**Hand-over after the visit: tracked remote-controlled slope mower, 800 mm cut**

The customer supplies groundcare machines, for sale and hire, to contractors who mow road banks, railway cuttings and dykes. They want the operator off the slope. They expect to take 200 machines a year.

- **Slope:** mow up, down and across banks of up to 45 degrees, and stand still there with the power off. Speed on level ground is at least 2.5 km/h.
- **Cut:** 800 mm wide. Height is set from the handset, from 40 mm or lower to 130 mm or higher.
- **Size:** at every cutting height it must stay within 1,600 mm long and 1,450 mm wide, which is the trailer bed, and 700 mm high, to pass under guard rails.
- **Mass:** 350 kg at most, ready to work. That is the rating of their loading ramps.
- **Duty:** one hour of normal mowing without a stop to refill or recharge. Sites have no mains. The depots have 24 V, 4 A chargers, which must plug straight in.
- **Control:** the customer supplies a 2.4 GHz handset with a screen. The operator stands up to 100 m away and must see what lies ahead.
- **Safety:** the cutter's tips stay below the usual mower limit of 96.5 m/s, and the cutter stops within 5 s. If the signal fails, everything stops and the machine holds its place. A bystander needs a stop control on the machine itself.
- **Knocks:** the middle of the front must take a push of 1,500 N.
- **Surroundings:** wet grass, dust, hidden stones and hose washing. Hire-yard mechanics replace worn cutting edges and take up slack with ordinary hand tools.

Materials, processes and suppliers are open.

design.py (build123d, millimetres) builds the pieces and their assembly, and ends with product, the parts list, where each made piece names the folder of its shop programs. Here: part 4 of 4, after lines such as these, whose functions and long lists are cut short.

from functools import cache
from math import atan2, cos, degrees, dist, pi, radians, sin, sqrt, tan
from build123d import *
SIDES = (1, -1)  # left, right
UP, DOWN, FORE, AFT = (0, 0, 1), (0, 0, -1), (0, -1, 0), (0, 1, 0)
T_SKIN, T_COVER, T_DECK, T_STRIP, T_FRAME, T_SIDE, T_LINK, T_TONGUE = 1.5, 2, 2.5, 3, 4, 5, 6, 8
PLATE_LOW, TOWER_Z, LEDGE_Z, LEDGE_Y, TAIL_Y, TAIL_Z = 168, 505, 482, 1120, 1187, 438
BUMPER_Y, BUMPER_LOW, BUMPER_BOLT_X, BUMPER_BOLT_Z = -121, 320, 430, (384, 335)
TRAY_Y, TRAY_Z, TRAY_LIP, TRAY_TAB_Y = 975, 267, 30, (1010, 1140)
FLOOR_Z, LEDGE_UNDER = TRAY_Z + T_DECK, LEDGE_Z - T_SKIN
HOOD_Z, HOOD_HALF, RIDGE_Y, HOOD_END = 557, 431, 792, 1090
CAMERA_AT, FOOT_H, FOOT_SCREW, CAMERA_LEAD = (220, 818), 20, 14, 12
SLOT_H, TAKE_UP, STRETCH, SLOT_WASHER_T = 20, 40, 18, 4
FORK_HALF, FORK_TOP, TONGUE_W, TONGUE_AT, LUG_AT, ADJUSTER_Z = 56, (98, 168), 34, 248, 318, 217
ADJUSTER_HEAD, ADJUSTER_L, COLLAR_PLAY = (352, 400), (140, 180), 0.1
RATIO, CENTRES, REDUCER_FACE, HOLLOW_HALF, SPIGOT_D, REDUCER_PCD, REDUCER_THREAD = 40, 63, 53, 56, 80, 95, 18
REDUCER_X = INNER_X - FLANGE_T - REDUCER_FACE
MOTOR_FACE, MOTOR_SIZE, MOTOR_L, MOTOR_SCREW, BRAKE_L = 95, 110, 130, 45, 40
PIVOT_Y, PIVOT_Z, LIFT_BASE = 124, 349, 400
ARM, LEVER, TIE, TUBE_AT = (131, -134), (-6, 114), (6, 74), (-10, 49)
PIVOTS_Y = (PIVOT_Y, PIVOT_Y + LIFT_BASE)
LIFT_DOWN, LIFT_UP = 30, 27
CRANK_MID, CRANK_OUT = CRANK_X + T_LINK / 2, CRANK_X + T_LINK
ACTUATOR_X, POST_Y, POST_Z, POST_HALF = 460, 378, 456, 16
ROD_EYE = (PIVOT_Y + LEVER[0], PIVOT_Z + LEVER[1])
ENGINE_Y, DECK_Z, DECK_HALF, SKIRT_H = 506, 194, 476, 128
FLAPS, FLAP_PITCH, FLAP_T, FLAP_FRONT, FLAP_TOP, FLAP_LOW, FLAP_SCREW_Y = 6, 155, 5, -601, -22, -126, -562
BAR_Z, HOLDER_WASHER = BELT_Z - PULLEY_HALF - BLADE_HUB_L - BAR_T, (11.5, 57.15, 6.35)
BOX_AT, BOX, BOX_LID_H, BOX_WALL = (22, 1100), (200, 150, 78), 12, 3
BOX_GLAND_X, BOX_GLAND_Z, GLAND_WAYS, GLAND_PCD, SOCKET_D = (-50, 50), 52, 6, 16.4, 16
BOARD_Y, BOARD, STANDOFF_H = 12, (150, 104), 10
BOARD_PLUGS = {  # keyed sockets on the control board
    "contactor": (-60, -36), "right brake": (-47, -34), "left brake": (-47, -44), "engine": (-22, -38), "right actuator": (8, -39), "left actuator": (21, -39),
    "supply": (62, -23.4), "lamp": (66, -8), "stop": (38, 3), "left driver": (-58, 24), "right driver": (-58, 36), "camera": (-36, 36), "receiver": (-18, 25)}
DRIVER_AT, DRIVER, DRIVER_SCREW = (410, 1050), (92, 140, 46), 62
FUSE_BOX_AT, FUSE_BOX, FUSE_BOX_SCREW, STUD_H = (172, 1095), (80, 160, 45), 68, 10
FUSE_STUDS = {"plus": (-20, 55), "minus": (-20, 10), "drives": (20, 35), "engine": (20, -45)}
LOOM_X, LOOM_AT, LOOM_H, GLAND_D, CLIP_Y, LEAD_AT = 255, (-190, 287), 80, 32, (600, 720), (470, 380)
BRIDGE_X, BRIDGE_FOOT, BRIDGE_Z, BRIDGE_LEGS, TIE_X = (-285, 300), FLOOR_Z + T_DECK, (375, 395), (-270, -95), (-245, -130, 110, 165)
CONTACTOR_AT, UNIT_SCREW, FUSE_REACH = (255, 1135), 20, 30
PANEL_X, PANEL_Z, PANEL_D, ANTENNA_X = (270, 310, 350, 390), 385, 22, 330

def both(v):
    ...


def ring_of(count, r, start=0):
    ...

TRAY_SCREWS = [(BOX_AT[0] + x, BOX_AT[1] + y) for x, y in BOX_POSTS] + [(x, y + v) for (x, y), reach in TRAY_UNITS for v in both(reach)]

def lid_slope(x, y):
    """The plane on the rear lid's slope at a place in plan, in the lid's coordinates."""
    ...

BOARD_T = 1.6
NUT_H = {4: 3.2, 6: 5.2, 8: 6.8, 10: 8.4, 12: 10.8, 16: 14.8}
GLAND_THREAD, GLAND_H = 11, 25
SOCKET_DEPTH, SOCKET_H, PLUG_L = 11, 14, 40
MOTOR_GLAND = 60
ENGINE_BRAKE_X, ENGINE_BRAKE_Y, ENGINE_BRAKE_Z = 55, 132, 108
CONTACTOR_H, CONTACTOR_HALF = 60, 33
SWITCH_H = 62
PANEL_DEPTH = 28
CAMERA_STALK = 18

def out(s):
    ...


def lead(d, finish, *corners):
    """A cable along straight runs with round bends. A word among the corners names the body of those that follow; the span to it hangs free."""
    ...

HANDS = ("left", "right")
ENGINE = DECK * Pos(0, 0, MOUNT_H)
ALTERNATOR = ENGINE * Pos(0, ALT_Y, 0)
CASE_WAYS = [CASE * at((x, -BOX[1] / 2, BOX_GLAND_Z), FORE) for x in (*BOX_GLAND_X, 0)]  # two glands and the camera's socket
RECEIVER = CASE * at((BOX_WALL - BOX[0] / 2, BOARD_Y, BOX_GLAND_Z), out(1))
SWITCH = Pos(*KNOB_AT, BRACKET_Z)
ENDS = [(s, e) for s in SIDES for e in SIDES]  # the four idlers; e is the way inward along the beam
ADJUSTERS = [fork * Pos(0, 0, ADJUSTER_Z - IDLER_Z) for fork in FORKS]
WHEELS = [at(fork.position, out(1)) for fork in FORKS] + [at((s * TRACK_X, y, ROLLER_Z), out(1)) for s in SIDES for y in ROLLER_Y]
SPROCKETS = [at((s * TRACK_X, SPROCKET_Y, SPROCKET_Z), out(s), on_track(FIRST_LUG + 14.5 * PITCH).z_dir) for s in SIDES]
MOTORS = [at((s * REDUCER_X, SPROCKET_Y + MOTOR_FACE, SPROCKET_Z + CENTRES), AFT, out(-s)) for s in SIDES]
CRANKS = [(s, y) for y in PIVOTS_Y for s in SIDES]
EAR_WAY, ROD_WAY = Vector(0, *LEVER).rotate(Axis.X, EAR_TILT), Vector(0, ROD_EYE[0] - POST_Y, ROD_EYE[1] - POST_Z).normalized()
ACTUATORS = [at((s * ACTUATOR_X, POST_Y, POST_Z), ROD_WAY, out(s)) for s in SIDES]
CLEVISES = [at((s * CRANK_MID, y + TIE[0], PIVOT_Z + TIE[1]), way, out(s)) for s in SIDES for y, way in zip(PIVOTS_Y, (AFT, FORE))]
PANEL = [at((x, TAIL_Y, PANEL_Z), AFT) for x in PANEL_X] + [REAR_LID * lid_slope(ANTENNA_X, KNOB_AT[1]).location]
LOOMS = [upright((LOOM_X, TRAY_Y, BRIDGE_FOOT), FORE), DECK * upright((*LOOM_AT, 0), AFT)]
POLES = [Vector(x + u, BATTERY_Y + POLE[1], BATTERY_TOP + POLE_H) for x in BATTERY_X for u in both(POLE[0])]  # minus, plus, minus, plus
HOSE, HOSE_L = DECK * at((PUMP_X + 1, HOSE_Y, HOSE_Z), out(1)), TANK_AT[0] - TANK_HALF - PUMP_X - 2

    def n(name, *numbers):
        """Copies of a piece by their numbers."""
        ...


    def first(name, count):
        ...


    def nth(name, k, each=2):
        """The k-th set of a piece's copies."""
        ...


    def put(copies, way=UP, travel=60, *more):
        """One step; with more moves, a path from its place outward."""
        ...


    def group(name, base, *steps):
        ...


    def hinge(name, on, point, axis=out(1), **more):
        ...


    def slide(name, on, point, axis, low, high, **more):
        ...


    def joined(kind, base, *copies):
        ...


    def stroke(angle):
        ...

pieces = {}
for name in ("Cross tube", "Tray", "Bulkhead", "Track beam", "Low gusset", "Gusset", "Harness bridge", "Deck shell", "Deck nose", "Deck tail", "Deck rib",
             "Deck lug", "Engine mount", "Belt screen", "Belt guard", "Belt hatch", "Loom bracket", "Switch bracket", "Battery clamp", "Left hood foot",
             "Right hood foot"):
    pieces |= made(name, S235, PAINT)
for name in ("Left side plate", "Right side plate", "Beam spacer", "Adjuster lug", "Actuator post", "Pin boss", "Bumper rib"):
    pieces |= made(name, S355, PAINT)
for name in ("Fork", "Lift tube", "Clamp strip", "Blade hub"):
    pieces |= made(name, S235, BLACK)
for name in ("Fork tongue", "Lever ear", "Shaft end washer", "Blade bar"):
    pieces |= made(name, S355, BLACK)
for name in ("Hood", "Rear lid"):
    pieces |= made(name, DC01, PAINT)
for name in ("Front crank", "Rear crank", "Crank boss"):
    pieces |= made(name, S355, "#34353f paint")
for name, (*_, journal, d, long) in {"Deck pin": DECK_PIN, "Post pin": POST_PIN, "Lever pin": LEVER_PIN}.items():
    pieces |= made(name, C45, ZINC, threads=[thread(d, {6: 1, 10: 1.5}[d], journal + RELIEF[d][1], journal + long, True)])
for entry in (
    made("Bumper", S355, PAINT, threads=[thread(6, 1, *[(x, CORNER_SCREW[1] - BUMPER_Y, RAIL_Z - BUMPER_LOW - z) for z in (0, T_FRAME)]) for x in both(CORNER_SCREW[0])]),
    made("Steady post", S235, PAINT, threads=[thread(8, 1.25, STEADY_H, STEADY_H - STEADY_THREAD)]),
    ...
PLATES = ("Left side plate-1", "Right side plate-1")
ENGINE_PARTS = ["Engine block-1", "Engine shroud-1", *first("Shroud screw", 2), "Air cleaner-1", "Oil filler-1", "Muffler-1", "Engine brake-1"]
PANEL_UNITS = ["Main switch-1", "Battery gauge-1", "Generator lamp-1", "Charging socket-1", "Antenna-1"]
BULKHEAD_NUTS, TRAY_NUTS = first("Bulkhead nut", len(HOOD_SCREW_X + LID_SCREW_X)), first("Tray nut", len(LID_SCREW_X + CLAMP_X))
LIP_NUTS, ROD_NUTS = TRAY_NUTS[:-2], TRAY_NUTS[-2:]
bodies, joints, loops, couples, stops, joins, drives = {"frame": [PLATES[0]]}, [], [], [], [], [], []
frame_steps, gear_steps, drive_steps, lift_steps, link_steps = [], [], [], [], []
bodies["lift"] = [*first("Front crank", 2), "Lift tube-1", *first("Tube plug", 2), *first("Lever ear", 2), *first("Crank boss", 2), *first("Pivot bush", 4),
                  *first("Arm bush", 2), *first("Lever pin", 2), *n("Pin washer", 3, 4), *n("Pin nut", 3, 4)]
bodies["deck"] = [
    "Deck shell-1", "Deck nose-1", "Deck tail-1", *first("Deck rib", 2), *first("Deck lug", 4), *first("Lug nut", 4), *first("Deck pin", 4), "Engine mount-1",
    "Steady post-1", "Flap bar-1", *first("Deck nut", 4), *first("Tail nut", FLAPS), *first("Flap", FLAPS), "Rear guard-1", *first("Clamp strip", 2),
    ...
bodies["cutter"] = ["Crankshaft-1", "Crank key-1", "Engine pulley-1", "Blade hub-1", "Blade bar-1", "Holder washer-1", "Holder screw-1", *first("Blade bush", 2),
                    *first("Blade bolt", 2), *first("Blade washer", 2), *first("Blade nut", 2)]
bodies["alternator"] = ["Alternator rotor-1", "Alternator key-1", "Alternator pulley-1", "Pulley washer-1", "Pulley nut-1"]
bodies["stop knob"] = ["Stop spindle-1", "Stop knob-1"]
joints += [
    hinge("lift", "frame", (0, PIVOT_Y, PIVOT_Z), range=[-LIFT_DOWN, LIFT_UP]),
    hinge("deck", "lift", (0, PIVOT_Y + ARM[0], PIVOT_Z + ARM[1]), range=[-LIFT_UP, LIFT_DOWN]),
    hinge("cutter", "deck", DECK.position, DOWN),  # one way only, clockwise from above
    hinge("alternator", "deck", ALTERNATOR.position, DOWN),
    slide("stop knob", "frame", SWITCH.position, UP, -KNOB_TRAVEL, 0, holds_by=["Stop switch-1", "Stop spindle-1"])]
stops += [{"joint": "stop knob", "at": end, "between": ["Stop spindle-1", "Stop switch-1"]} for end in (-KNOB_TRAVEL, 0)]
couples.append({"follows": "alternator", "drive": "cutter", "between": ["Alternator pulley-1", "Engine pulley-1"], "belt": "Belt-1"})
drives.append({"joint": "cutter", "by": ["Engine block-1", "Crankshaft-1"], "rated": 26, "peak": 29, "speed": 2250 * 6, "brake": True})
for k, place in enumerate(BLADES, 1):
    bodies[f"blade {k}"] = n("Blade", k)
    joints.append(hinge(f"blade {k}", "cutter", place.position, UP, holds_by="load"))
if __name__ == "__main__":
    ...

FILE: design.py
    for k, (s, y) in enumerate(CRANKS, 1):
        plate_copy = n("Front crank", k)[0] if k < 3 else n("Rear crank", k - 2)[0]
        joins += joined("weld", plate_copy, f"Crank boss-{k}") + joined("weld", f"Deck lug-{k}", "Deck shell-1", f"Lug nut-{k}")
        joins += joined("press", f"Crank boss-{k}", *nth("Pivot bush", k)) + joined("press", plate_copy, f"Arm bush-{k}")
    bushes = lambda k, s: [put(n("Pivot bush", 2 * k - 1), out(-s), 20), put(n("Pivot bush", 2 * k), out(s), 20), put(n("Arm bush", k), out(s), 20)]

    for k, (s, hand) in enumerate(zip(SIDES, HANDS), 1):
        side, inward, outward = PLATES[k - 1], out(-s), out(s)
        # Frame
        gussets, bosses = [f"Low gusset-{k}", *nth("Gusset", k)], n("Pin boss", k, k + 2)
        joins += joined("weld", side, *first("Cross tube", 2), "Tray-1", "Bulkhead-1", f"Beam spacer-{k}", f"Actuator post-{k}", *bosses, *gussets)
        joins += joined("weld", f"Track beam-{k}", f"Beam spacer-{k}", *nth("Adjuster lug", k), *gussets) + joined("press", side, f"Rail nut-{k}")
        frame_steps += [put(n("Beam spacer", k), outward), put(gussets, outward), put(n("Track beam", k), DOWN), put(nth("Adjuster lug", k)),
                        put(n("Actuator post", k) + bosses, inward)]

        # Track drive
        sprocket, motor = f"{hand} sprocket", f"{hand} motor"
        bodies[sprocket] = [f"{name}-{k}" for name in ("Sprocket", "Drive shaft", "Worm wheel", "Shaft end washer", "Shaft end bolt", "Hub washer",
            "Sprocket washer", "Sprocket nut", "Shaft inner ring", "Support washer", "Drive key")] + nth("Hub key", k)
        joins += joined("press", f"Drive shaft-{k}", f"Shaft inner ring-{k}")
        keyed = Plane(SPROCKETS[k - 1]).x_dir
        bodies[motor] = [f"Motor rotor-{k}", f"Worm-{k}"]
        joints += [hinge(sprocket, "frame", SPROCKETS[k - 1].position), hinge(motor, "frame", MOTORS[k - 1].position, AFT)]
        couples.append({"follows": motor, "drive": sprocket, "ratio": RATIO, "between": [f"Worm-{k}", f"Worm wheel-{k}"], "unit": True})
        drives.append({"joint": sprocket, "by": [f"Motor stator-{k}", f"Motor rotor-{k}"], "rated": 115, "peak": 230, "speed": 3000 * 6 / RATIO, "brake": True})
        drive_steps += [
            put(n("Bearing housing", k), inward, 90),
            group(f"{hand} gearmotor", [f"Reducer case-{k}", f"Worm wheel-{k}", f"Worm-{k}"],
                  put([f"Motor stator-{k}", f"Motor rotor-{k}", f"Motor brake-{k}"], AFT), put(nth("Motor screw", k, 4), AFT, 150)),
            put([f"@{hand} gearmotor"], inward, 28, FORE, 80, UP, 300), put(nth("Reducer bolt", k, 4), outward),
            group(f"{hand} shaft", n("Drive shaft", k), put(n("Shaft inner ring", k) + n("Shaft outer ring", k), outward, 100), put(n("Support washer", k), outward, 100),
                  put(n("Drive key", k) + n("Hub key", 2 * k - 1), keyed, 20), put(n("Hub key", 2 * k), -keyed, 20)),
            put([f"@{hand} shaft"], outward, 200), put(n("Shaft end washer", k), inward, 30), put(n("Shaft end bolt", k), inward, 40),
            *[put(n(name, k), outward, 100) for name in ("Sprocket", "Hub washer", "Sprocket washer", "Sprocket nut")]]

        # Rear crank, tie rod and actuator
        crank_body, rod_body, case, ram = f"{hand} rear crank", f"{hand} tie rod", f"{hand} actuator case", f"{hand} actuator"
        bodies[crank_body] = [f"Rear crank-{k}", f"Crank boss-{k + 2}", *nth("Pivot bush", k + 2), f"Arm bush-{k + 2}"]
        bodies[rod_body] = [f"Tie rod-{k}", *[copy for name in ("Clevis", "Clevis nut", "Clevis pin", "Clevis clip") for copy in nth(name, k)]]
        bodies[case] = [f"{name}-{k}" for name in ("Actuator case", "Actuator nose", "Post pin", "Pin washer", "Pin nut")]
        bodies[ram] = n("Actuator rod", k)
        joints += [
            hinge(crank_body, "frame", (s * CRANK_MID, PIVOTS_Y[1], PIVOT_Z), range=[-LIFT_DOWN, LIFT_UP]),
            hinge(rod_body, "lift", CLEVISES[2 * k - 2].position, range=[-LIFT_UP, LIFT_DOWN]),
            hinge(case, "frame", ACTUATORS[k - 1].position, range=[-1, 5]),
            slide(ram, case, (s * ACTUATOR_X, *ROD_EYE), ROD_WAY, stroke(-LIFT_DOWN), stroke(LIFT_UP))]
        loops += [
            {"between": [rod_body, crank_body], "at": list(CLEVISES[2 * k - 1].position), "axis": out(1)},
            {"between": ["deck", crank_body], "at": [s * CRANK_MID, PIVOTS_Y[1] + ARM[0], PIVOT_Z + ARM[1]], "axis": out(1)},
            {"between": [ram, "lift"], "at": [s * ACTUATOR_X, *ROD_EYE], "axis": out(1)}]
        drives.append({"joint": ram, "by": [f"Actuator case-{k}", f"Actuator rod-{k}"], "rated": 1500, "peak": 2000, "speed": 7, "brake": True})
        joins += joined("weld", f"Front crank-{k}", "Lift tube-1", f"Lever ear-{k}") + joined("press", "Lift tube-1", f"Tube plug-{k}")
        joins += joined("clamp", side, *nth("Edge clip", k)) + [[clip, pin, "snap"] for clip, pin in zip(nth("Clevis clip", k), nth("Clevis pin", k))]
        lift_steps += [
            group(crank_body, n("Rear crank", k), put(n("Crank boss", k + 2), outward), *bushes(k + 2, s)), put([f"@{crank_body}"], inward, 60, UP, 300),
            put(n("Frame pin", k, k + 2), inward), put(n("Pivot screw", k, k + 2), outward, 30)]
        link_steps += [
            put(n("Deck pin", k, k + 2), inward, 35),
            group(rod_body, n("Tie rod", k), *[put(n(name, 2 * k - j), way, 40) for name in ("Clevis nut", "Clevis") for j, way in ((1, FORE), (0, AFT))]),
            put([f"@{rod_body}"], AFT, 45, UP, 150) | {"turn": {"at": list(CLEVISES[2 * k - 2].position), "axis": out(1), "angle": 5}},
            put(nth("Clevis pin", k), outward, 25), put(nth("Clevis clip", k), (0, 0, -s), 12),
            put([f"Actuator case-{k}", f"Actuator nose-{k}", f"Actuator rod-{k}"]),
            put(n("Post pin", k) + n("Lever pin", k), outward), *[put(n(name, k, k + 2), inward, 15) for name in ("Pin washer", "Pin nut")],
            put(nth("Edge clip", k), inward, 30)]

    # Wheels: four idlers on their tension slides, then six rollers.
    # A slide ends against a new, taut track; as that stretches, slots and screws give 18 mm more at the front and 10 at the rear
    for k, wheel in enumerate(WHEELS, 1):
        s, idles = (1 if wheel.position.X > 0 else -1), k <= len(ENDS)
        side, copy = 1 if s > 0 else 2, f"Idler-{k}" if idles else f"Roller-{k - len(ENDS)}"
        name = f"{HANDS[side - 1]} " + (f"{'front' if k % 2 else 'rear'} idler" if idles else f"roller {(k - 5) % 3 + 1}")
        inners, outers, spacers = nth("Bearing inner ring", k), nth("Bearing outer ring", k), nth("Axle spacer", k)
        bodies[name] = [copy, *outers]
        joins += joined("press", copy, *outers)
        couples.append({"follows": name, "drive": f"{HANDS[side - 1]} sprocket", "between": [copy, f"Sprocket-{side}"], "belt": f"Track-{side}"})
        gear_steps.append(group(name, [copy], put(n("Axle", k), out(1), 130), *[
            step for j, way in enumerate((out(1), out(-1))) for step in (put([inners[j], outers[j]], way), put([spacers[j]], way))]))
        if not idles:
            joints.append(hinge(name, "frame", wheel.position))
            gear_steps += [put([f"@{name}"], DOWN, 100), *[put([screw], way, 35) for screw, way in zip(nth("Roller screw", k - len(ENDS)), (out(1), out(-1)))]]
            continue
        e, fork, adjuster = ENDS[k - 1][1], name.replace("idler", "tension"), name.replace("idler", "adjuster")
        screw, collars, inward, outward = f"{'Front' if e > 0 else 'Rear'} adjuster-{side}", nth("Adjuster nut", k), (0, e, 0), (0, -e, 0)
        bodies[fork] = [f"Fork-{k}", f"Fork tongue-{k}", f"Tongue nut-{k}", f"Axle-{k}", *inners, *spacers, *nth("Slot washer", k), *nth("Idler bolt", k)]
        bodies[adjuster] = [screw, *collars]
        joints += [
            slide(fork, "frame", wheel.position, inward, 0, TAKE_UP, holds_by=[f"Slot washer-{2 * k - 1}", f"Track beam-{side}"]), hinge(name, fork, wheel.position),
            hinge(adjuster, "frame", ADJUSTERS[k - 1].position, inward, range=[-TAKE_UP / 1.75 * 360, 0])]
        couples.append({"follows": fork, "drive": adjuster, "ratio": -1.75 / 360, "between": [f"Tongue nut-{k}", screw]})
        stops += [{"joint": fork, "at": 0, "between": [copy, f"Track-{side}"]}, {"joint": fork, "at": TAKE_UP, "between": [f"Fork tongue-{k}", f"Track beam-{side}"]}]
        joins += joined("weld", f"Fork tongue-{k}", f"Fork-{k}", f"Tongue nut-{k}") + joined("glue", screw, *collars)  # threadlocker
        gear_steps += [
            group(fork, n("Fork", k), put(n("Fork tongue", k)), put(n("Tongue nut", k), outward, 20)), put([f"@{fork}"], inward, 10, DOWN, 170),
            put([f"@{name}"], DOWN, 200),
            *[put([nth(part, k)[j]], way, 40) for j, way in enumerate((out(1), out(-1))) for part in ("Slot washer", "Idler bolt")],
            put(collars), put([screw], inward, LUG_AT + T_TONGUE + NUT_H[12] + 0.5 - ADJUSTER_HEAD[e < 0] + ADJUSTER_L[e < 0], UP, 150)]

    joins += joined("weld", "Deck shell-1", "Deck nose-1", "Deck tail-1", *first("Deck rib", 2), "Engine mount-1", "Belt screen-1", "Steady post-1")
    joins += joined("weld", "Deck tail-1", "Engine mount-1", "Loom bracket-1") + joined("weld", "Deck nose-1", "Flap bar-1")
    joins += joined("weld", "Blade bar-1", "Blade hub-1") + joined("weld", "Tray-1", "Harness bridge-1", "Cross tube-2")
    joins += joined("weld", "Hood-1", "Left hood foot-1", "Right hood foot-1") + joined("weld", "Bumper-1", "Bumper rib-1")
    joins += joined("press", "Bulkhead-1", *BULKHEAD_NUTS) + joined("press", "Tray-1", *TRAY_NUTS)
    joins += joined("press", "Deck shell-1", *first("Deck nut", 4), *first("Hatch nut", 4)) + joined("press", "Deck tail-1", *first("Tail nut", FLAPS))
    joins += joined("press", "Engine mount-1", *first("Mount nut", 2)) + joined("press", "Switch bracket-1", *first("Bracket nut", 2))
    joins += joined("glue", "Tray-1", *first("Battery pad", 2)) + joined("glue", "Battery clamp-1", "Battery pad-3")
    joins += joined("clamp", "Fuel hose-1", *first("Hose clip", 2)) + joined("tie", "Harness bridge-1", *first("Cable tie", len(TIE_X)))
    joins += joined("press", "Fuel hose-1", "Engine block-1", "Fuel tank-1")
    joins += joined("press", "Camera foot-1", "Camera insert-1")  # melted in
    joins += joined("glue", "Control box-1", "Receiver-1")  # foam tape
    joins += [[*pair, "glue"] for pair in (  # threadlocker on a screwed joint
        ("Holder screw-1", "Crankshaft-1"), ("Pulley nut-1", "Alternator rotor-1"), ("Nipple nut-1", "Wash nipple-1"), ("Stop knob-1", "Stop spindle-1"),
        ("Camera bracket-1", "Camera insert-1"), *zip(first("Shaft end bolt", 2), first("Drive shaft", 2)), *zip(first("Deck pin", 4), first("Lug nut", 4)),
        *zip(first("Battery rod", 2), ROD_NUTS))]

    order = [
        {"put": [PLATES[0]]}, put(["Rail nut-1"], DOWN, 15),
        group("tray", ["Tray-1"], put(LIP_NUTS, FORE, 15), put(ROD_NUTS, DOWN, 15)),
        group("bulkhead", ["Bulkhead-1"], put(BULKHEAD_NUTS, DOWN, 15)),
        group("right plate", [PLATES[1]], put(["Rail nut-2"], DOWN, 15)),
        *[put(copies, out(-1)) for copies in (["@tray"], first("Cross tube", 2), ["@bulkhead"], ["@right plate"])], put(["Harness bridge-1"], FORE), *frame_steps,
        *gear_steps,
        group("front cranks", ["Lift tube-1"], *[step for k, s in enumerate(SIDES, 1) for step in (put(n("Front crank", k), out(s), 20),
            put(n("Crank boss", k) + n("Lever ear", k), out(s)))],
              *bushes(1, 1), *bushes(2, -1), *[put(n("Tube plug", k), out(s), 20) for k, s in enumerate(SIDES, 1)]),
        put(["@front cranks"], UP, 23.5, AFT, 654, UP, 400), *lift_steps, *drive_steps,
        group("holder", ["Blade bar-1"], put(["Blade hub-1"]), put(first("Blade", 2), DOWN), put(first("Blade bush", 2), DOWN), put(first("Blade bolt", 2), DOWN),
            put(first("Blade washer", 2)), put(first("Blade nut", 2))),
        group("engine", [*ENGINE_PARTS, "Crankshaft-1"], put(["Crank key-1"], out(1), 20)),
        group("deck tail", ["Deck tail-1"], put(first("Tail nut", FLAPS), FORE, 15)),
        group("engine mount", ["Engine mount-1"], put(first("Mount nut", 2), DOWN, 15)),
        group("alternator", ["Alternator case-1", "Alternator rotor-1"], put(["Alternator key-1"], out(1), 20),
            *[put([copy], DOWN) for copy in ("Alternator pulley-1", "Pulley washer-1", "Pulley nut-1")]),
        group("deck", ["Deck shell-1"],
              put(first("Hatch nut", 4), UP, 15), put(first("Deck nut", 4), DOWN, 15),
              put(["Deck nose-1"], FORE), put(["@deck tail"], AFT), put([*first("Deck rib", 2), "Flap bar-1"], DOWN, 150),
              put([*first("Deck lug", 4), "Belt screen-1", "Steady post-1", "Loom bracket-1"]), put(["@engine mount"]),
              put(n("Lug nut", 1, 3), out(1), 20), put(n("Lug nut", 2, 4), out(-1), 20),
              put(["Loom gland-2"], AFT, 20), put(["Gland nut-2"], FORE, 20), put(["Wash nipple-1"]), put(["Nipple nut-1"], DOWN),
              put(["@engine"], UP, 150), put(first("Engine bolt", 4), DOWN, 80), put(["Steady bolt-1"], UP, 25),
              put(["Engine pulley-1"], DOWN, 100), put(["@alternator"], AFT, 200), put(first("Alternator bolt", 2)),
              *[put(first(name, 2), DOWN, 18, AFT, 200) for name in ("Alternator washer", "Alternator nut")],
              {"put": ["Belt-1"], "in_place": "wound"}, put(["Belt guard-1"], AFT, 100), put(first("Belt guard bolt", 2)),
              put(["Belt hatch-1"], DOWN, 150), put(first("Hatch bolt", 4), DOWN),
              put(["Fuel hose-1"], out(1), 30), put(["Hose clip-1"], out(1), HOSE_L), put(["Hose clip-2"], out(1), 20),
              put(["Fuel tank-1"], out(1), 20, UP, 200), put(first("Tank bolt", 4)),
              put(["@holder"], DOWN, 150), put(["Holder washer-1"], DOWN), put(["Holder screw-1"], DOWN, 130),
              put(first("Flap", FLAPS), DOWN, 120), put(["Clamp strip-1"], DOWN, 120), put(first("Flap bolt", FLAPS), DOWN),
              put(["Rear guard-1"], AFT), put(["Clamp strip-2"], AFT), put(first("Guard bolt", FLAPS), AFT)),
        put(["Loom gland-1"], FORE, 20, UP, 250), put(["Gland nut-1"], AFT, 200), {"put": first("Cable tie", len(TIE_X)), "in_place": "tied"},
        put(first("Battery pad", 2), UP, 30, AFT, 220), *[put(n("Battery", k), AFT, 220) for k in (1, 2)], put(first("Battery rod", 2), UP, 200),
        group("battery clamp", ["Battery clamp-1"], put(["Battery pad-3"], DOWN)), put(["@battery clamp"], UP, 20, FORE, 20, UP, 150), put(first("Battery nut", 2), UP, 150),
        put(["Main fuse-1"], UP, 150), put(first("Pole screw", 4), UP, 150),
        group("control box", ["Control box-1"],
              put([*first("Box gland", 2), "Camera socket-1"], FORE, 20), put([*n("Gland nut", 3, 4), "Socket nut-1"], AFT, 12, UP, 60),
              put(["Control board-1"], UP, 100), put(first("Board screw", 6), UP, 100), put(["Receiver-1"], out(1), 5, UP, 60),
              put(["Box lid-1"]), put(first("Box lid screw", 4))),
        put([*first("Motor driver", 2), "Fuse box-1", "Contactor-1"], UP, 30, AFT, 220), put(["@control box"], UP, 30, AFT, 220),
        put(first("Tray screw", len(TRAY_SCREWS)), DOWN, 300),
        put(["@deck"], DOWN, 480), *link_steps,
        {"put": first("Track", 2), "in_place": "wound"},
        group("disconnect", ["Switch bracket-1"], put(first("Bracket nut", 2), out(-1)), put(["Stop switch-1", "Stop spindle-1"], DOWN, 100),
            put(first("Switch screw", 2))),
        put(["@disconnect"], AFT, 100), put(first("Bracket bolt", 2), out(1), 25),
        group("switch panel", ["Switch panel-1"], put(PANEL_UNITS[:4], AFT), put(first("Panel nut", 4), FORE, 35),
              put(PANEL_UNITS[4:], lid_slope(0, 0).z_dir), put(["Panel nut-5"], -lid_slope(0, 0).z_dir, 35)),
        put(["@switch panel"], UP, 260), put(["Stop knob-1"]), put(["Rear lid-1"], AFT, 120), put(first("Lid screw", 5)), put(nth("Lid screw", 2, 5), AFT),
        group("hood", ["Hood-1"], put(["Left hood foot-1", "Right hood foot-1"], DOWN), put(["Camera foot-1"]), put(first("Camera screw", 2), DOWN),
            put(["Camera insert-1"]), put(["Camera bracket-1", "Camera-1"])),
        put(["Camera plug-1"], FORE, 55, UP, 320), put(["@hood"], UP, 200), put(first("Hood washer", 5), UP, 20), put(first("Hood bolt", 5), UP, 25),
        group("bumper", ["Bumper-1"], put(["Bumper rib-1"], AFT), put(first("Corner screw", 2))),
        put(["@bumper"], FORE), put(first("Bumper washer", 4), FORE), put(first("Bumper bolt", 4), FORE), put(first("Bumper nut", 4), AFT, 30, UP, 150),
    ]

    # Supply
    #   24 V main rail: two 12 V batteries in series, a 200 A fuse on their plus pole, and 35 mm2 to the fuse box. Each branch is fused where it starts.
    #   Drive rail, 200 A: disconnect (the red knob, 250 A), contactor (250 A), and 35 mm2 to each motor driver (own 80 A fuse). Both together draw 118 A rated
    #     and 240 A for the 10 s of their peak; a 30 degree climb takes 80 A, of which the alternator gives 70.
    #   Engine rail, 100 A: 16 mm2 to the starter and the alternator (28 V, 70 A). Engine block and alternator each have an earth lead of that size.
    #   Charging socket, 5 A, with a plus and a minus lead from the fuse box.
    #   Control rail, 20 A: main switch, gauge and board. The board divides it: 10 A for the lift (7 A drawn at 28 V), and 7.5 A for all else (4.7 A drawn),
    #     so a blocked deck leaves radio, ignition and brakes alive. It makes 12 V 1 A (camera, controller) and 5 V 0.1 A (receiver).
    #     Its minus lead runs from the fuse box to the main switch's plug, unswitched, and on in the two-core cables of gauge and board.
    #   Safe rail: the knob's second contact. It feeds every relay coil, the contactor, all three brakes, the starter solenoid and the drivers' key inputs.
    # Loads and inputs
    #   Track motors: one driver each; three phases of 10 mm2 and the Hall sensors share a cable. Key, enable, speed and direction come from the board.
    #   Contactor: relay K5, once the drivers have precharged through their key inputs. Track brakes: K6, in series with K5.
    #   Actuators: in parallel on K1 and K2, with limit switches of their own.
    #   Starter solenoid: K3. K4 at rest earths the ignition, and held it releases the flywheel brake. Alternator exciter: through the 3 W lamp. All in the engine cable.
    #   Receiver: pulse inputs of the board; antenna by coaxial cable. Camera: its own plug on the box.
    # Driving: the drivers take up the load before K6 lifts the brakes, and hold it until they have closed again. Speed ramps at 0.3 m/s2, so 50 degrees don't rear it. Backing is capped at 0.3 m/s.
    # Stop: the knob breaks the drive rail and the safe rail, whatever the motors generate. Contactor and relays drop, the track brakes close, the ignition is earthed and the flywheel brake closes.
    RED, SHEATH = "red rubber", "black rubber"
    HEAVY, MEDIUM, MOTOR_CABLE, CONTROL, THIN, WIRE = 11, 8, 18, 6, 5, 4

    def beside(point, *shift):
        return Vector(point) + Vector(shift)

    MINUS, FUSED = POLES[0], beside(POLES[3], FUSE_REACH + 12, 0, -15)
    STUDS = {name: beside((*FUSE_BOX_AT, FLOOR_Z), x, y, FUSE_BOX[2] + STUD_H) for name, (x, y) in FUSE_STUDS.items()}
    DRIVE_RAIL, SWITCHED = [beside((*CONTACTOR_AT, FLOOR_Z), 0, y, CONTACTOR_H + STUD_H) for y in both(UNIT_SCREW)]
    STOP_IN, STOP_OUT = [beside(SWITCH.position, -4, y, -SWITCH_H - 6) for y in both(14)]
    ON_BAR = {"driver": (-7.1, 3.5), "actuator": (-7.1, 10), "brake": (-7.1, 16.5), "plus": (-2, 25.6)}  # from the lower rear edge of the bridge's bar
    ARCH = {"engine": 30, "supply": 20, "lamp": 20, "contactor": -10, "left actuator": 30, "right driver": 10, "right actuator": 10, "right brake": 20}  # in the box, over other leads
    BOX_FRONT, BOARD_Z, PANEL_Y = BOX_AT[1] - BOX[1] / 2, FLOOR_Z + STANDOFF_H + BOARD_T, TAIL_Y - PANEL_DEPTH
    TERMINAL_X, TERMINAL_Z, LANE_Y, OVER_Z = DRIVER_AT[0] - DRIVER[0] / 2, FLOOR_Z + 22, BOX_FRONT - GLAND_H - 19, 420
    BLOCK_END, ANTENNA, CAMERA_Y = ENGINE_Y + 114, Plane(PANEL[4]), CAMERA_AT[1] + CAMERA_LEAD
    STARTER, CHARGER = Vector(-138, ENGINE_Y + 83, 380), beside(ALTERNATOR.position, 0, 0, 142)
    CAMERA_PLUG = (CASE_WAYS[2] * Pos(0, 0, SOCKET_H + PLUG_L - 8)).position

    def plug(name, z):
        """From a socket of the control board, straight up to z."""
        x, y = BOX_AT[0] + BOARD_PLUGS[name][0], BOX_AT[1] + BOARD_Y + BOARD_PLUGS[name][1]
        return [(x, y, BOARD_Z), (x, y, z)]

    def gland_way(gland, way, lane):
        """From inside the box through one way of a gland, forward to a lane."""
        x, _, z = (CASE_WAYS[gland] * Pos(*ring_of(GLAND_WAYS, GLAND_PCD / 2)[way])).position
        return [Vector(x, BOX_FRONT + 22, z), Vector(x, lane, z)]

    def from_board(name, gland, way, lane=LANE_Y):
        points = gland_way(gland, way, lane)
        return [*plug(name, points[0].Z + ARCH.get(name, 0)), *points]

    def risen(points, shift):
        """On from the left gland, up behind the bridge's bar."""
        return [*points, (points[-1].X + shift, LANE_Y + 2, OVER_Z)]

    def on_bar(name, *places):
        return [(x, TRAY_Y + ON_BAR[name][0], BRIDGE_Z[0] + ON_BAR[name][1]) for x in places]

    def along_bar(name, s, way, lane, end):
        """From the board through the right gland, up in front of the bridge's bar, and along it to one side."""
        points = from_board(f"{HANDS[s < 0]} {name}", 0, way, lane)
        return [*points, (points[-1].X, lane, BRIDGE_Z[0] + ON_BAR[name][1]), *on_bar(name, points[-1].X + 75 * s, end * s)]

    def loom(up, behind):
        """From behind the frame's gland, through it, across in a free loop, and through the one on the deck."""
        frame, deck = (beside(place.position, 0, 0, LOOM_H + up) for place in LOOMS)
        return [beside(frame, 0, behind, 0), beside(frame, 0, -36, 0), "deck", beside(deck, 0, 36, 0)]

    def to_panel(unit, across, up, before=24):
        return [(PANEL_X[unit] + across, y, PANEL_Z + up) for y in (PANEL_Y - before, PANEL_Y)]

    def to_driver(s, y, before=39):
        return [(s * x, y, TERMINAL_Z) for x in (TERMINAL_X - before, TERMINAL_X)]

    cables = [
        # Batteries, fuse box, disconnect, contactor and drivers
        lead(HEAVY, SHEATH, beside(POLES[1], 6, 0, 0), beside(POLES[2], -6, 0, 0)),
        lead(HEAVY, RED, FUSED, (STUDS["plus"].X, FUSED.Y, FUSED.Z), STUDS["plus"]),
        lead(HEAVY, SHEATH, beside(MINUS, 0, -6, 0), *[(x, STUDS["minus"].Y, MINUS.Z) for x in (MINUS.X, STUDS["minus"].X)], STUDS["minus"]),
        lead(HEAVY, RED, STUDS["drives"], beside(STUDS["drives"], 0, 0, 36), STOP_IN),
        lead(HEAVY, RED, STOP_OUT, beside(STOP_OUT, -56, 0, 0), beside(SWITCHED, 55, 0, -4), beside(SWITCHED, 4, 0, -4)),
        lead(HEAVY, RED, beside(DRIVE_RAIL, 3, -3, -4), beside(DRIVE_RAIL, 35, -40, -4), *to_driver(1, 1060)),
        lead(HEAVY, RED, DRIVE_RAIL, (DRIVE_RAIL.X, DRIVE_RAIL.Y, BRIDGE_Z[0] + ON_BAR["plus"][1]), *on_bar("plus", DRIVE_RAIL.X, 39 - TERMINAL_X), *to_driver(-1, 1060)),
        lead(HEAVY, SHEATH, beside(STUDS["minus"], 4, -1, -4), (230, 1088, STUDS["minus"].Z - 4), *to_driver(1, 1088)),
        lead(HEAVY, SHEATH, beside(MINUS, -6, 0, 0), (59 - TERMINAL_X, MINUS.Y, MINUS.Z), *to_driver(-1, 1088, 59)),
        # To the deck: charging and starter feed, earth and engine cable hang in loops for the whole lift
        lead(MEDIUM, RED, beside(STUDS["engine"], 4, 0, -4), *loom(-7.2, 75), beside(STARTER, -52, 140, -113), beside(STARTER, -10, 105, -100),
             beside(STARTER, 0, 50, 0), STARTER),
        lead(MEDIUM, SHEATH, beside(STUDS["minus"], 0, -4, -4), beside(STUDS["minus"], 8, -30, 16), *loom(0.9, 100), (LOOM_AT[0], 662, 275), (-50, 662, 290),
             (-50, BLOCK_END, 300)),
        lead(CONTROL, SHEATH, *from_board("engine", 1, 4, LANE_Y - 7), (150, LANE_Y - 7, 330), (195, 1020, 360), *loom(8, 45), (LOOM_AT[0], 740, 282), (-70, 672, 350),
             (-25, 660, 350), (-25, BLOCK_END, 350)),
        # On the deck: charging lead, the alternator's earth, exciter, starter solenoid and flywheel brake
        lead(MEDIUM, RED, "deck", beside(STARTER, 12, -2, 18), beside(STARTER, 12, 70, 18), beside(CHARGER, -25, -70, 45), beside(CHARGER, -25, -20, 45),
             beside(CHARGER, -25, -20, 0)),
        lead(MEDIUM, SHEATH, "deck", (45, BLOCK_END, 305), (45, 650, 305), (95, 690, 305), beside(CHARGER, 42.4, -42.4, -81)),
        lead(WIRE, SHEATH, "deck", (20, BLOCK_END, 350), (20, 675, 350), (0, 685, 320), (0, CHARGER.Y - 60, 320)),
        lead(WIRE, SHEATH, "deck", (-40, BLOCK_END, 360), (-40, 640, 360), beside(STARTER, 0, 31, -20), beside(STARTER, 0, 0, -20)),
        lead(WIRE, SHEATH, "deck", *[beside(ENGINE.position, ENGINE_BRAKE_X, y, ENGINE_BRAKE_Z + z) for y, z in ((114, -27), (ENGINE_BRAKE_Y, -27), (ENGINE_BRAKE_Y, 0))]),
        # Switch panel
        lead(CONTROL, RED, beside(STUDS["drives"], 0, 28, -STUD_H), beside(STUDS["drives"], 0, 20, 56), *to_panel(0, -3, -5)),
        lead(THIN, RED, beside(STUDS["drives"], 13, 36, -STUD_H), beside(STUDS["drives"], 13, 36, 46), (300, 1138, 371), *to_panel(3, 0, -5, 21)),
        lead(WIRE, SHEATH, *to_panel(0, 5, 2)[::-1], *to_panel(1, -4, 2)),
        lead(CONTROL, SHEATH, *risen(from_board("supply", 1, 3), -13), (PANEL_X[0] - 3, 1095, OVER_Z), *to_panel(0, -3, 4)),
        lead(THIN, SHEATH, *[(RECEIVER * Pos(-26 - d, 0, 8)).position for d in (0, 20)], (-10, 1060, 348), *risen(gland_way(1, 2, LANE_Y), -3),
             *[ANTENNA.offset(-PANEL_DEPTH - d).origin for d in (24, 0)]),
        lead(CONTROL, SHEATH, *risen(from_board("lamp", 1, 1), 3), (335, 1105, OVER_Z), *to_panel(2, 0, 0)),
        lead(CONTROL, SHEATH, *risen(from_board("stop", 1, 0), 13), (350, 1100, OVER_Z), *[beside(SWITCH.position, x, -20, -14) for x in (-70, -20)]),
        # Contactor coil, receiver and camera
        lead(CONTROL, SHEATH, *from_board("contactor", 1, 5), *[(CONTACTOR_AT[0] - 15, y, 303) for y in (LANE_Y, CONTACTOR_AT[1] - CONTACTOR_HALF)]),
        lead(WIRE, SHEATH, *plug("receiver", 305), *[(RECEIVER * Pos(12, 0, 15 + d)).position for d in (20, 0)]),
        lead(WIRE, SHEATH, *plug("camera", 320), *[(CASE_WAYS[2] * Pos(0, 0, -SOCKET_DEPTH - d)).position for d in (20, 0)]),
        lead(THIN, SHEATH, CAMERA_PLUG, *[(CAMERA_PLUG.X, 935, z) for z in (CAMERA_PLUG.Z, 525)], (90, 770, 525), *[(CAMERA_AT[0], y, 525) for y in (770, CAMERA_Y)],
             (CAMERA_AT[0], CAMERA_Y, HOOD_Z + FOOT_H + CAMERA_STALK)),
    ]
    for s, hand, (upper, middle, lower) in zip(SIDES, HANDS, ((1, 0, 5), (2, 3, 4))):
        gland, housing = (MOTORS[s < 0] * Pos(MOTOR_SIZE / 2 + 12, 0, MOTOR_GLAND)).position, (ACTUATORS[s < 0] * Pos(-33, 0, 26)).position
        cables += [
            lead(MOTOR_CABLE, SHEATH, gland, beside(gland, -s * 57, 0, 0), *to_driver(s, gland.Y, TERMINAL_X - abs(gland.X) + 57)),
            lead(CONTROL, SHEATH, *along_bar("driver", s, upper, 960, 315), *[(s * x, 986, TERMINAL_Z + 13) for x in (315, TERMINAL_X)]),
            lead(CONTROL, SHEATH, *along_bar("brake", s, lower, 946, 345), *[(s * x, 1095, 388) for x in (345, REDUCER_X - 42)]),
            lead(CONTROL, SHEATH, *along_bar("actuator", s, middle, 953, 335), (s * 335, 745, LEAD_AT[1]), *[(s * LEAD_AT[0], y, LEAD_AT[1]) for y in (745, 455)],
                 *[(housing.X, housing.Y + 52, z) for z in (LEAD_AT[1], housing.Z - 20)], f"{hand} actuator case", beside(housing, 0, 32, 0), housing)]
    cables += [  # from the fuse box's minus bar: the returns of the control rail and of the charging socket
        lead(CONTROL, SHEATH, *[beside(STUDS["minus"], 14, 10, z) for z in (-STUD_H, 56)], *to_panel(0, 4, -4, 31)),
        lead(THIN, SHEATH, *[beside(STUDS["minus"], 14, 20, z) for z in (-STUD_H, 76)], (PANEL_X[0], 1143, 401), (PANEL_X[2], 1140, 399), *to_panel(3, 0, 5, 21))]
    product = {
        "name": "Tracked remote slope mower",
        "yearly": 200,
        "pieces": pieces,
        "bodies": bodies,
        "joins": joins,
        "joints": joints,
        "stops": stops,
        "loops": loops,
        "couples": couples,
        "drives": drives,
        "tools": [{"on": "Blade bar-1", "at": [0, ENGINE_Y, DECK_Z + BAR_Z], "payload_kg": 0}],
        "cables": cables,
        "order": order,
        "show": [
            {"move": {"left actuator": stroke(LIFT_UP)}, "seconds": 1.2},
            {"move": {"left actuator": stroke(-LIFT_DOWN), "cutter": 720}, "seconds": 1.8},
            {"move": {"left sprocket": 540, "right sprocket": 540, "cutter": 2520}, "seconds": 2, "steady": True},
            {"move": {"left sprocket": 720, "right sprocket": 360, "cutter": 3600, "left actuator": 0}, "seconds": 1.2, "steady": True}],
        "spec": {
            "grams": 260000, "size": [None, 1320, None], "volts": 24,
            "flows": [{"of": "petrol", "bar": 0.2, "bore": 4, "in": list((HOSE * Pos(0, 0, HOSE_L)).position), "out": list(HOSE.position)}],
            "work": [{"drive": "left actuator", "by": "motor", "out": "lift", "travel": LIFT_DOWN + LIFT_UP, "newtons": 80000, "rated": 1500}],
            "loads": [{"joint": f"{hand} sprocket", "newton_metres": 230} for hand in HANDS] + [{"on": "Bumper-1", "newtons": 1500, "way": AFT,
                "at": [0, BUMPER_Y, 360]}]},
    }
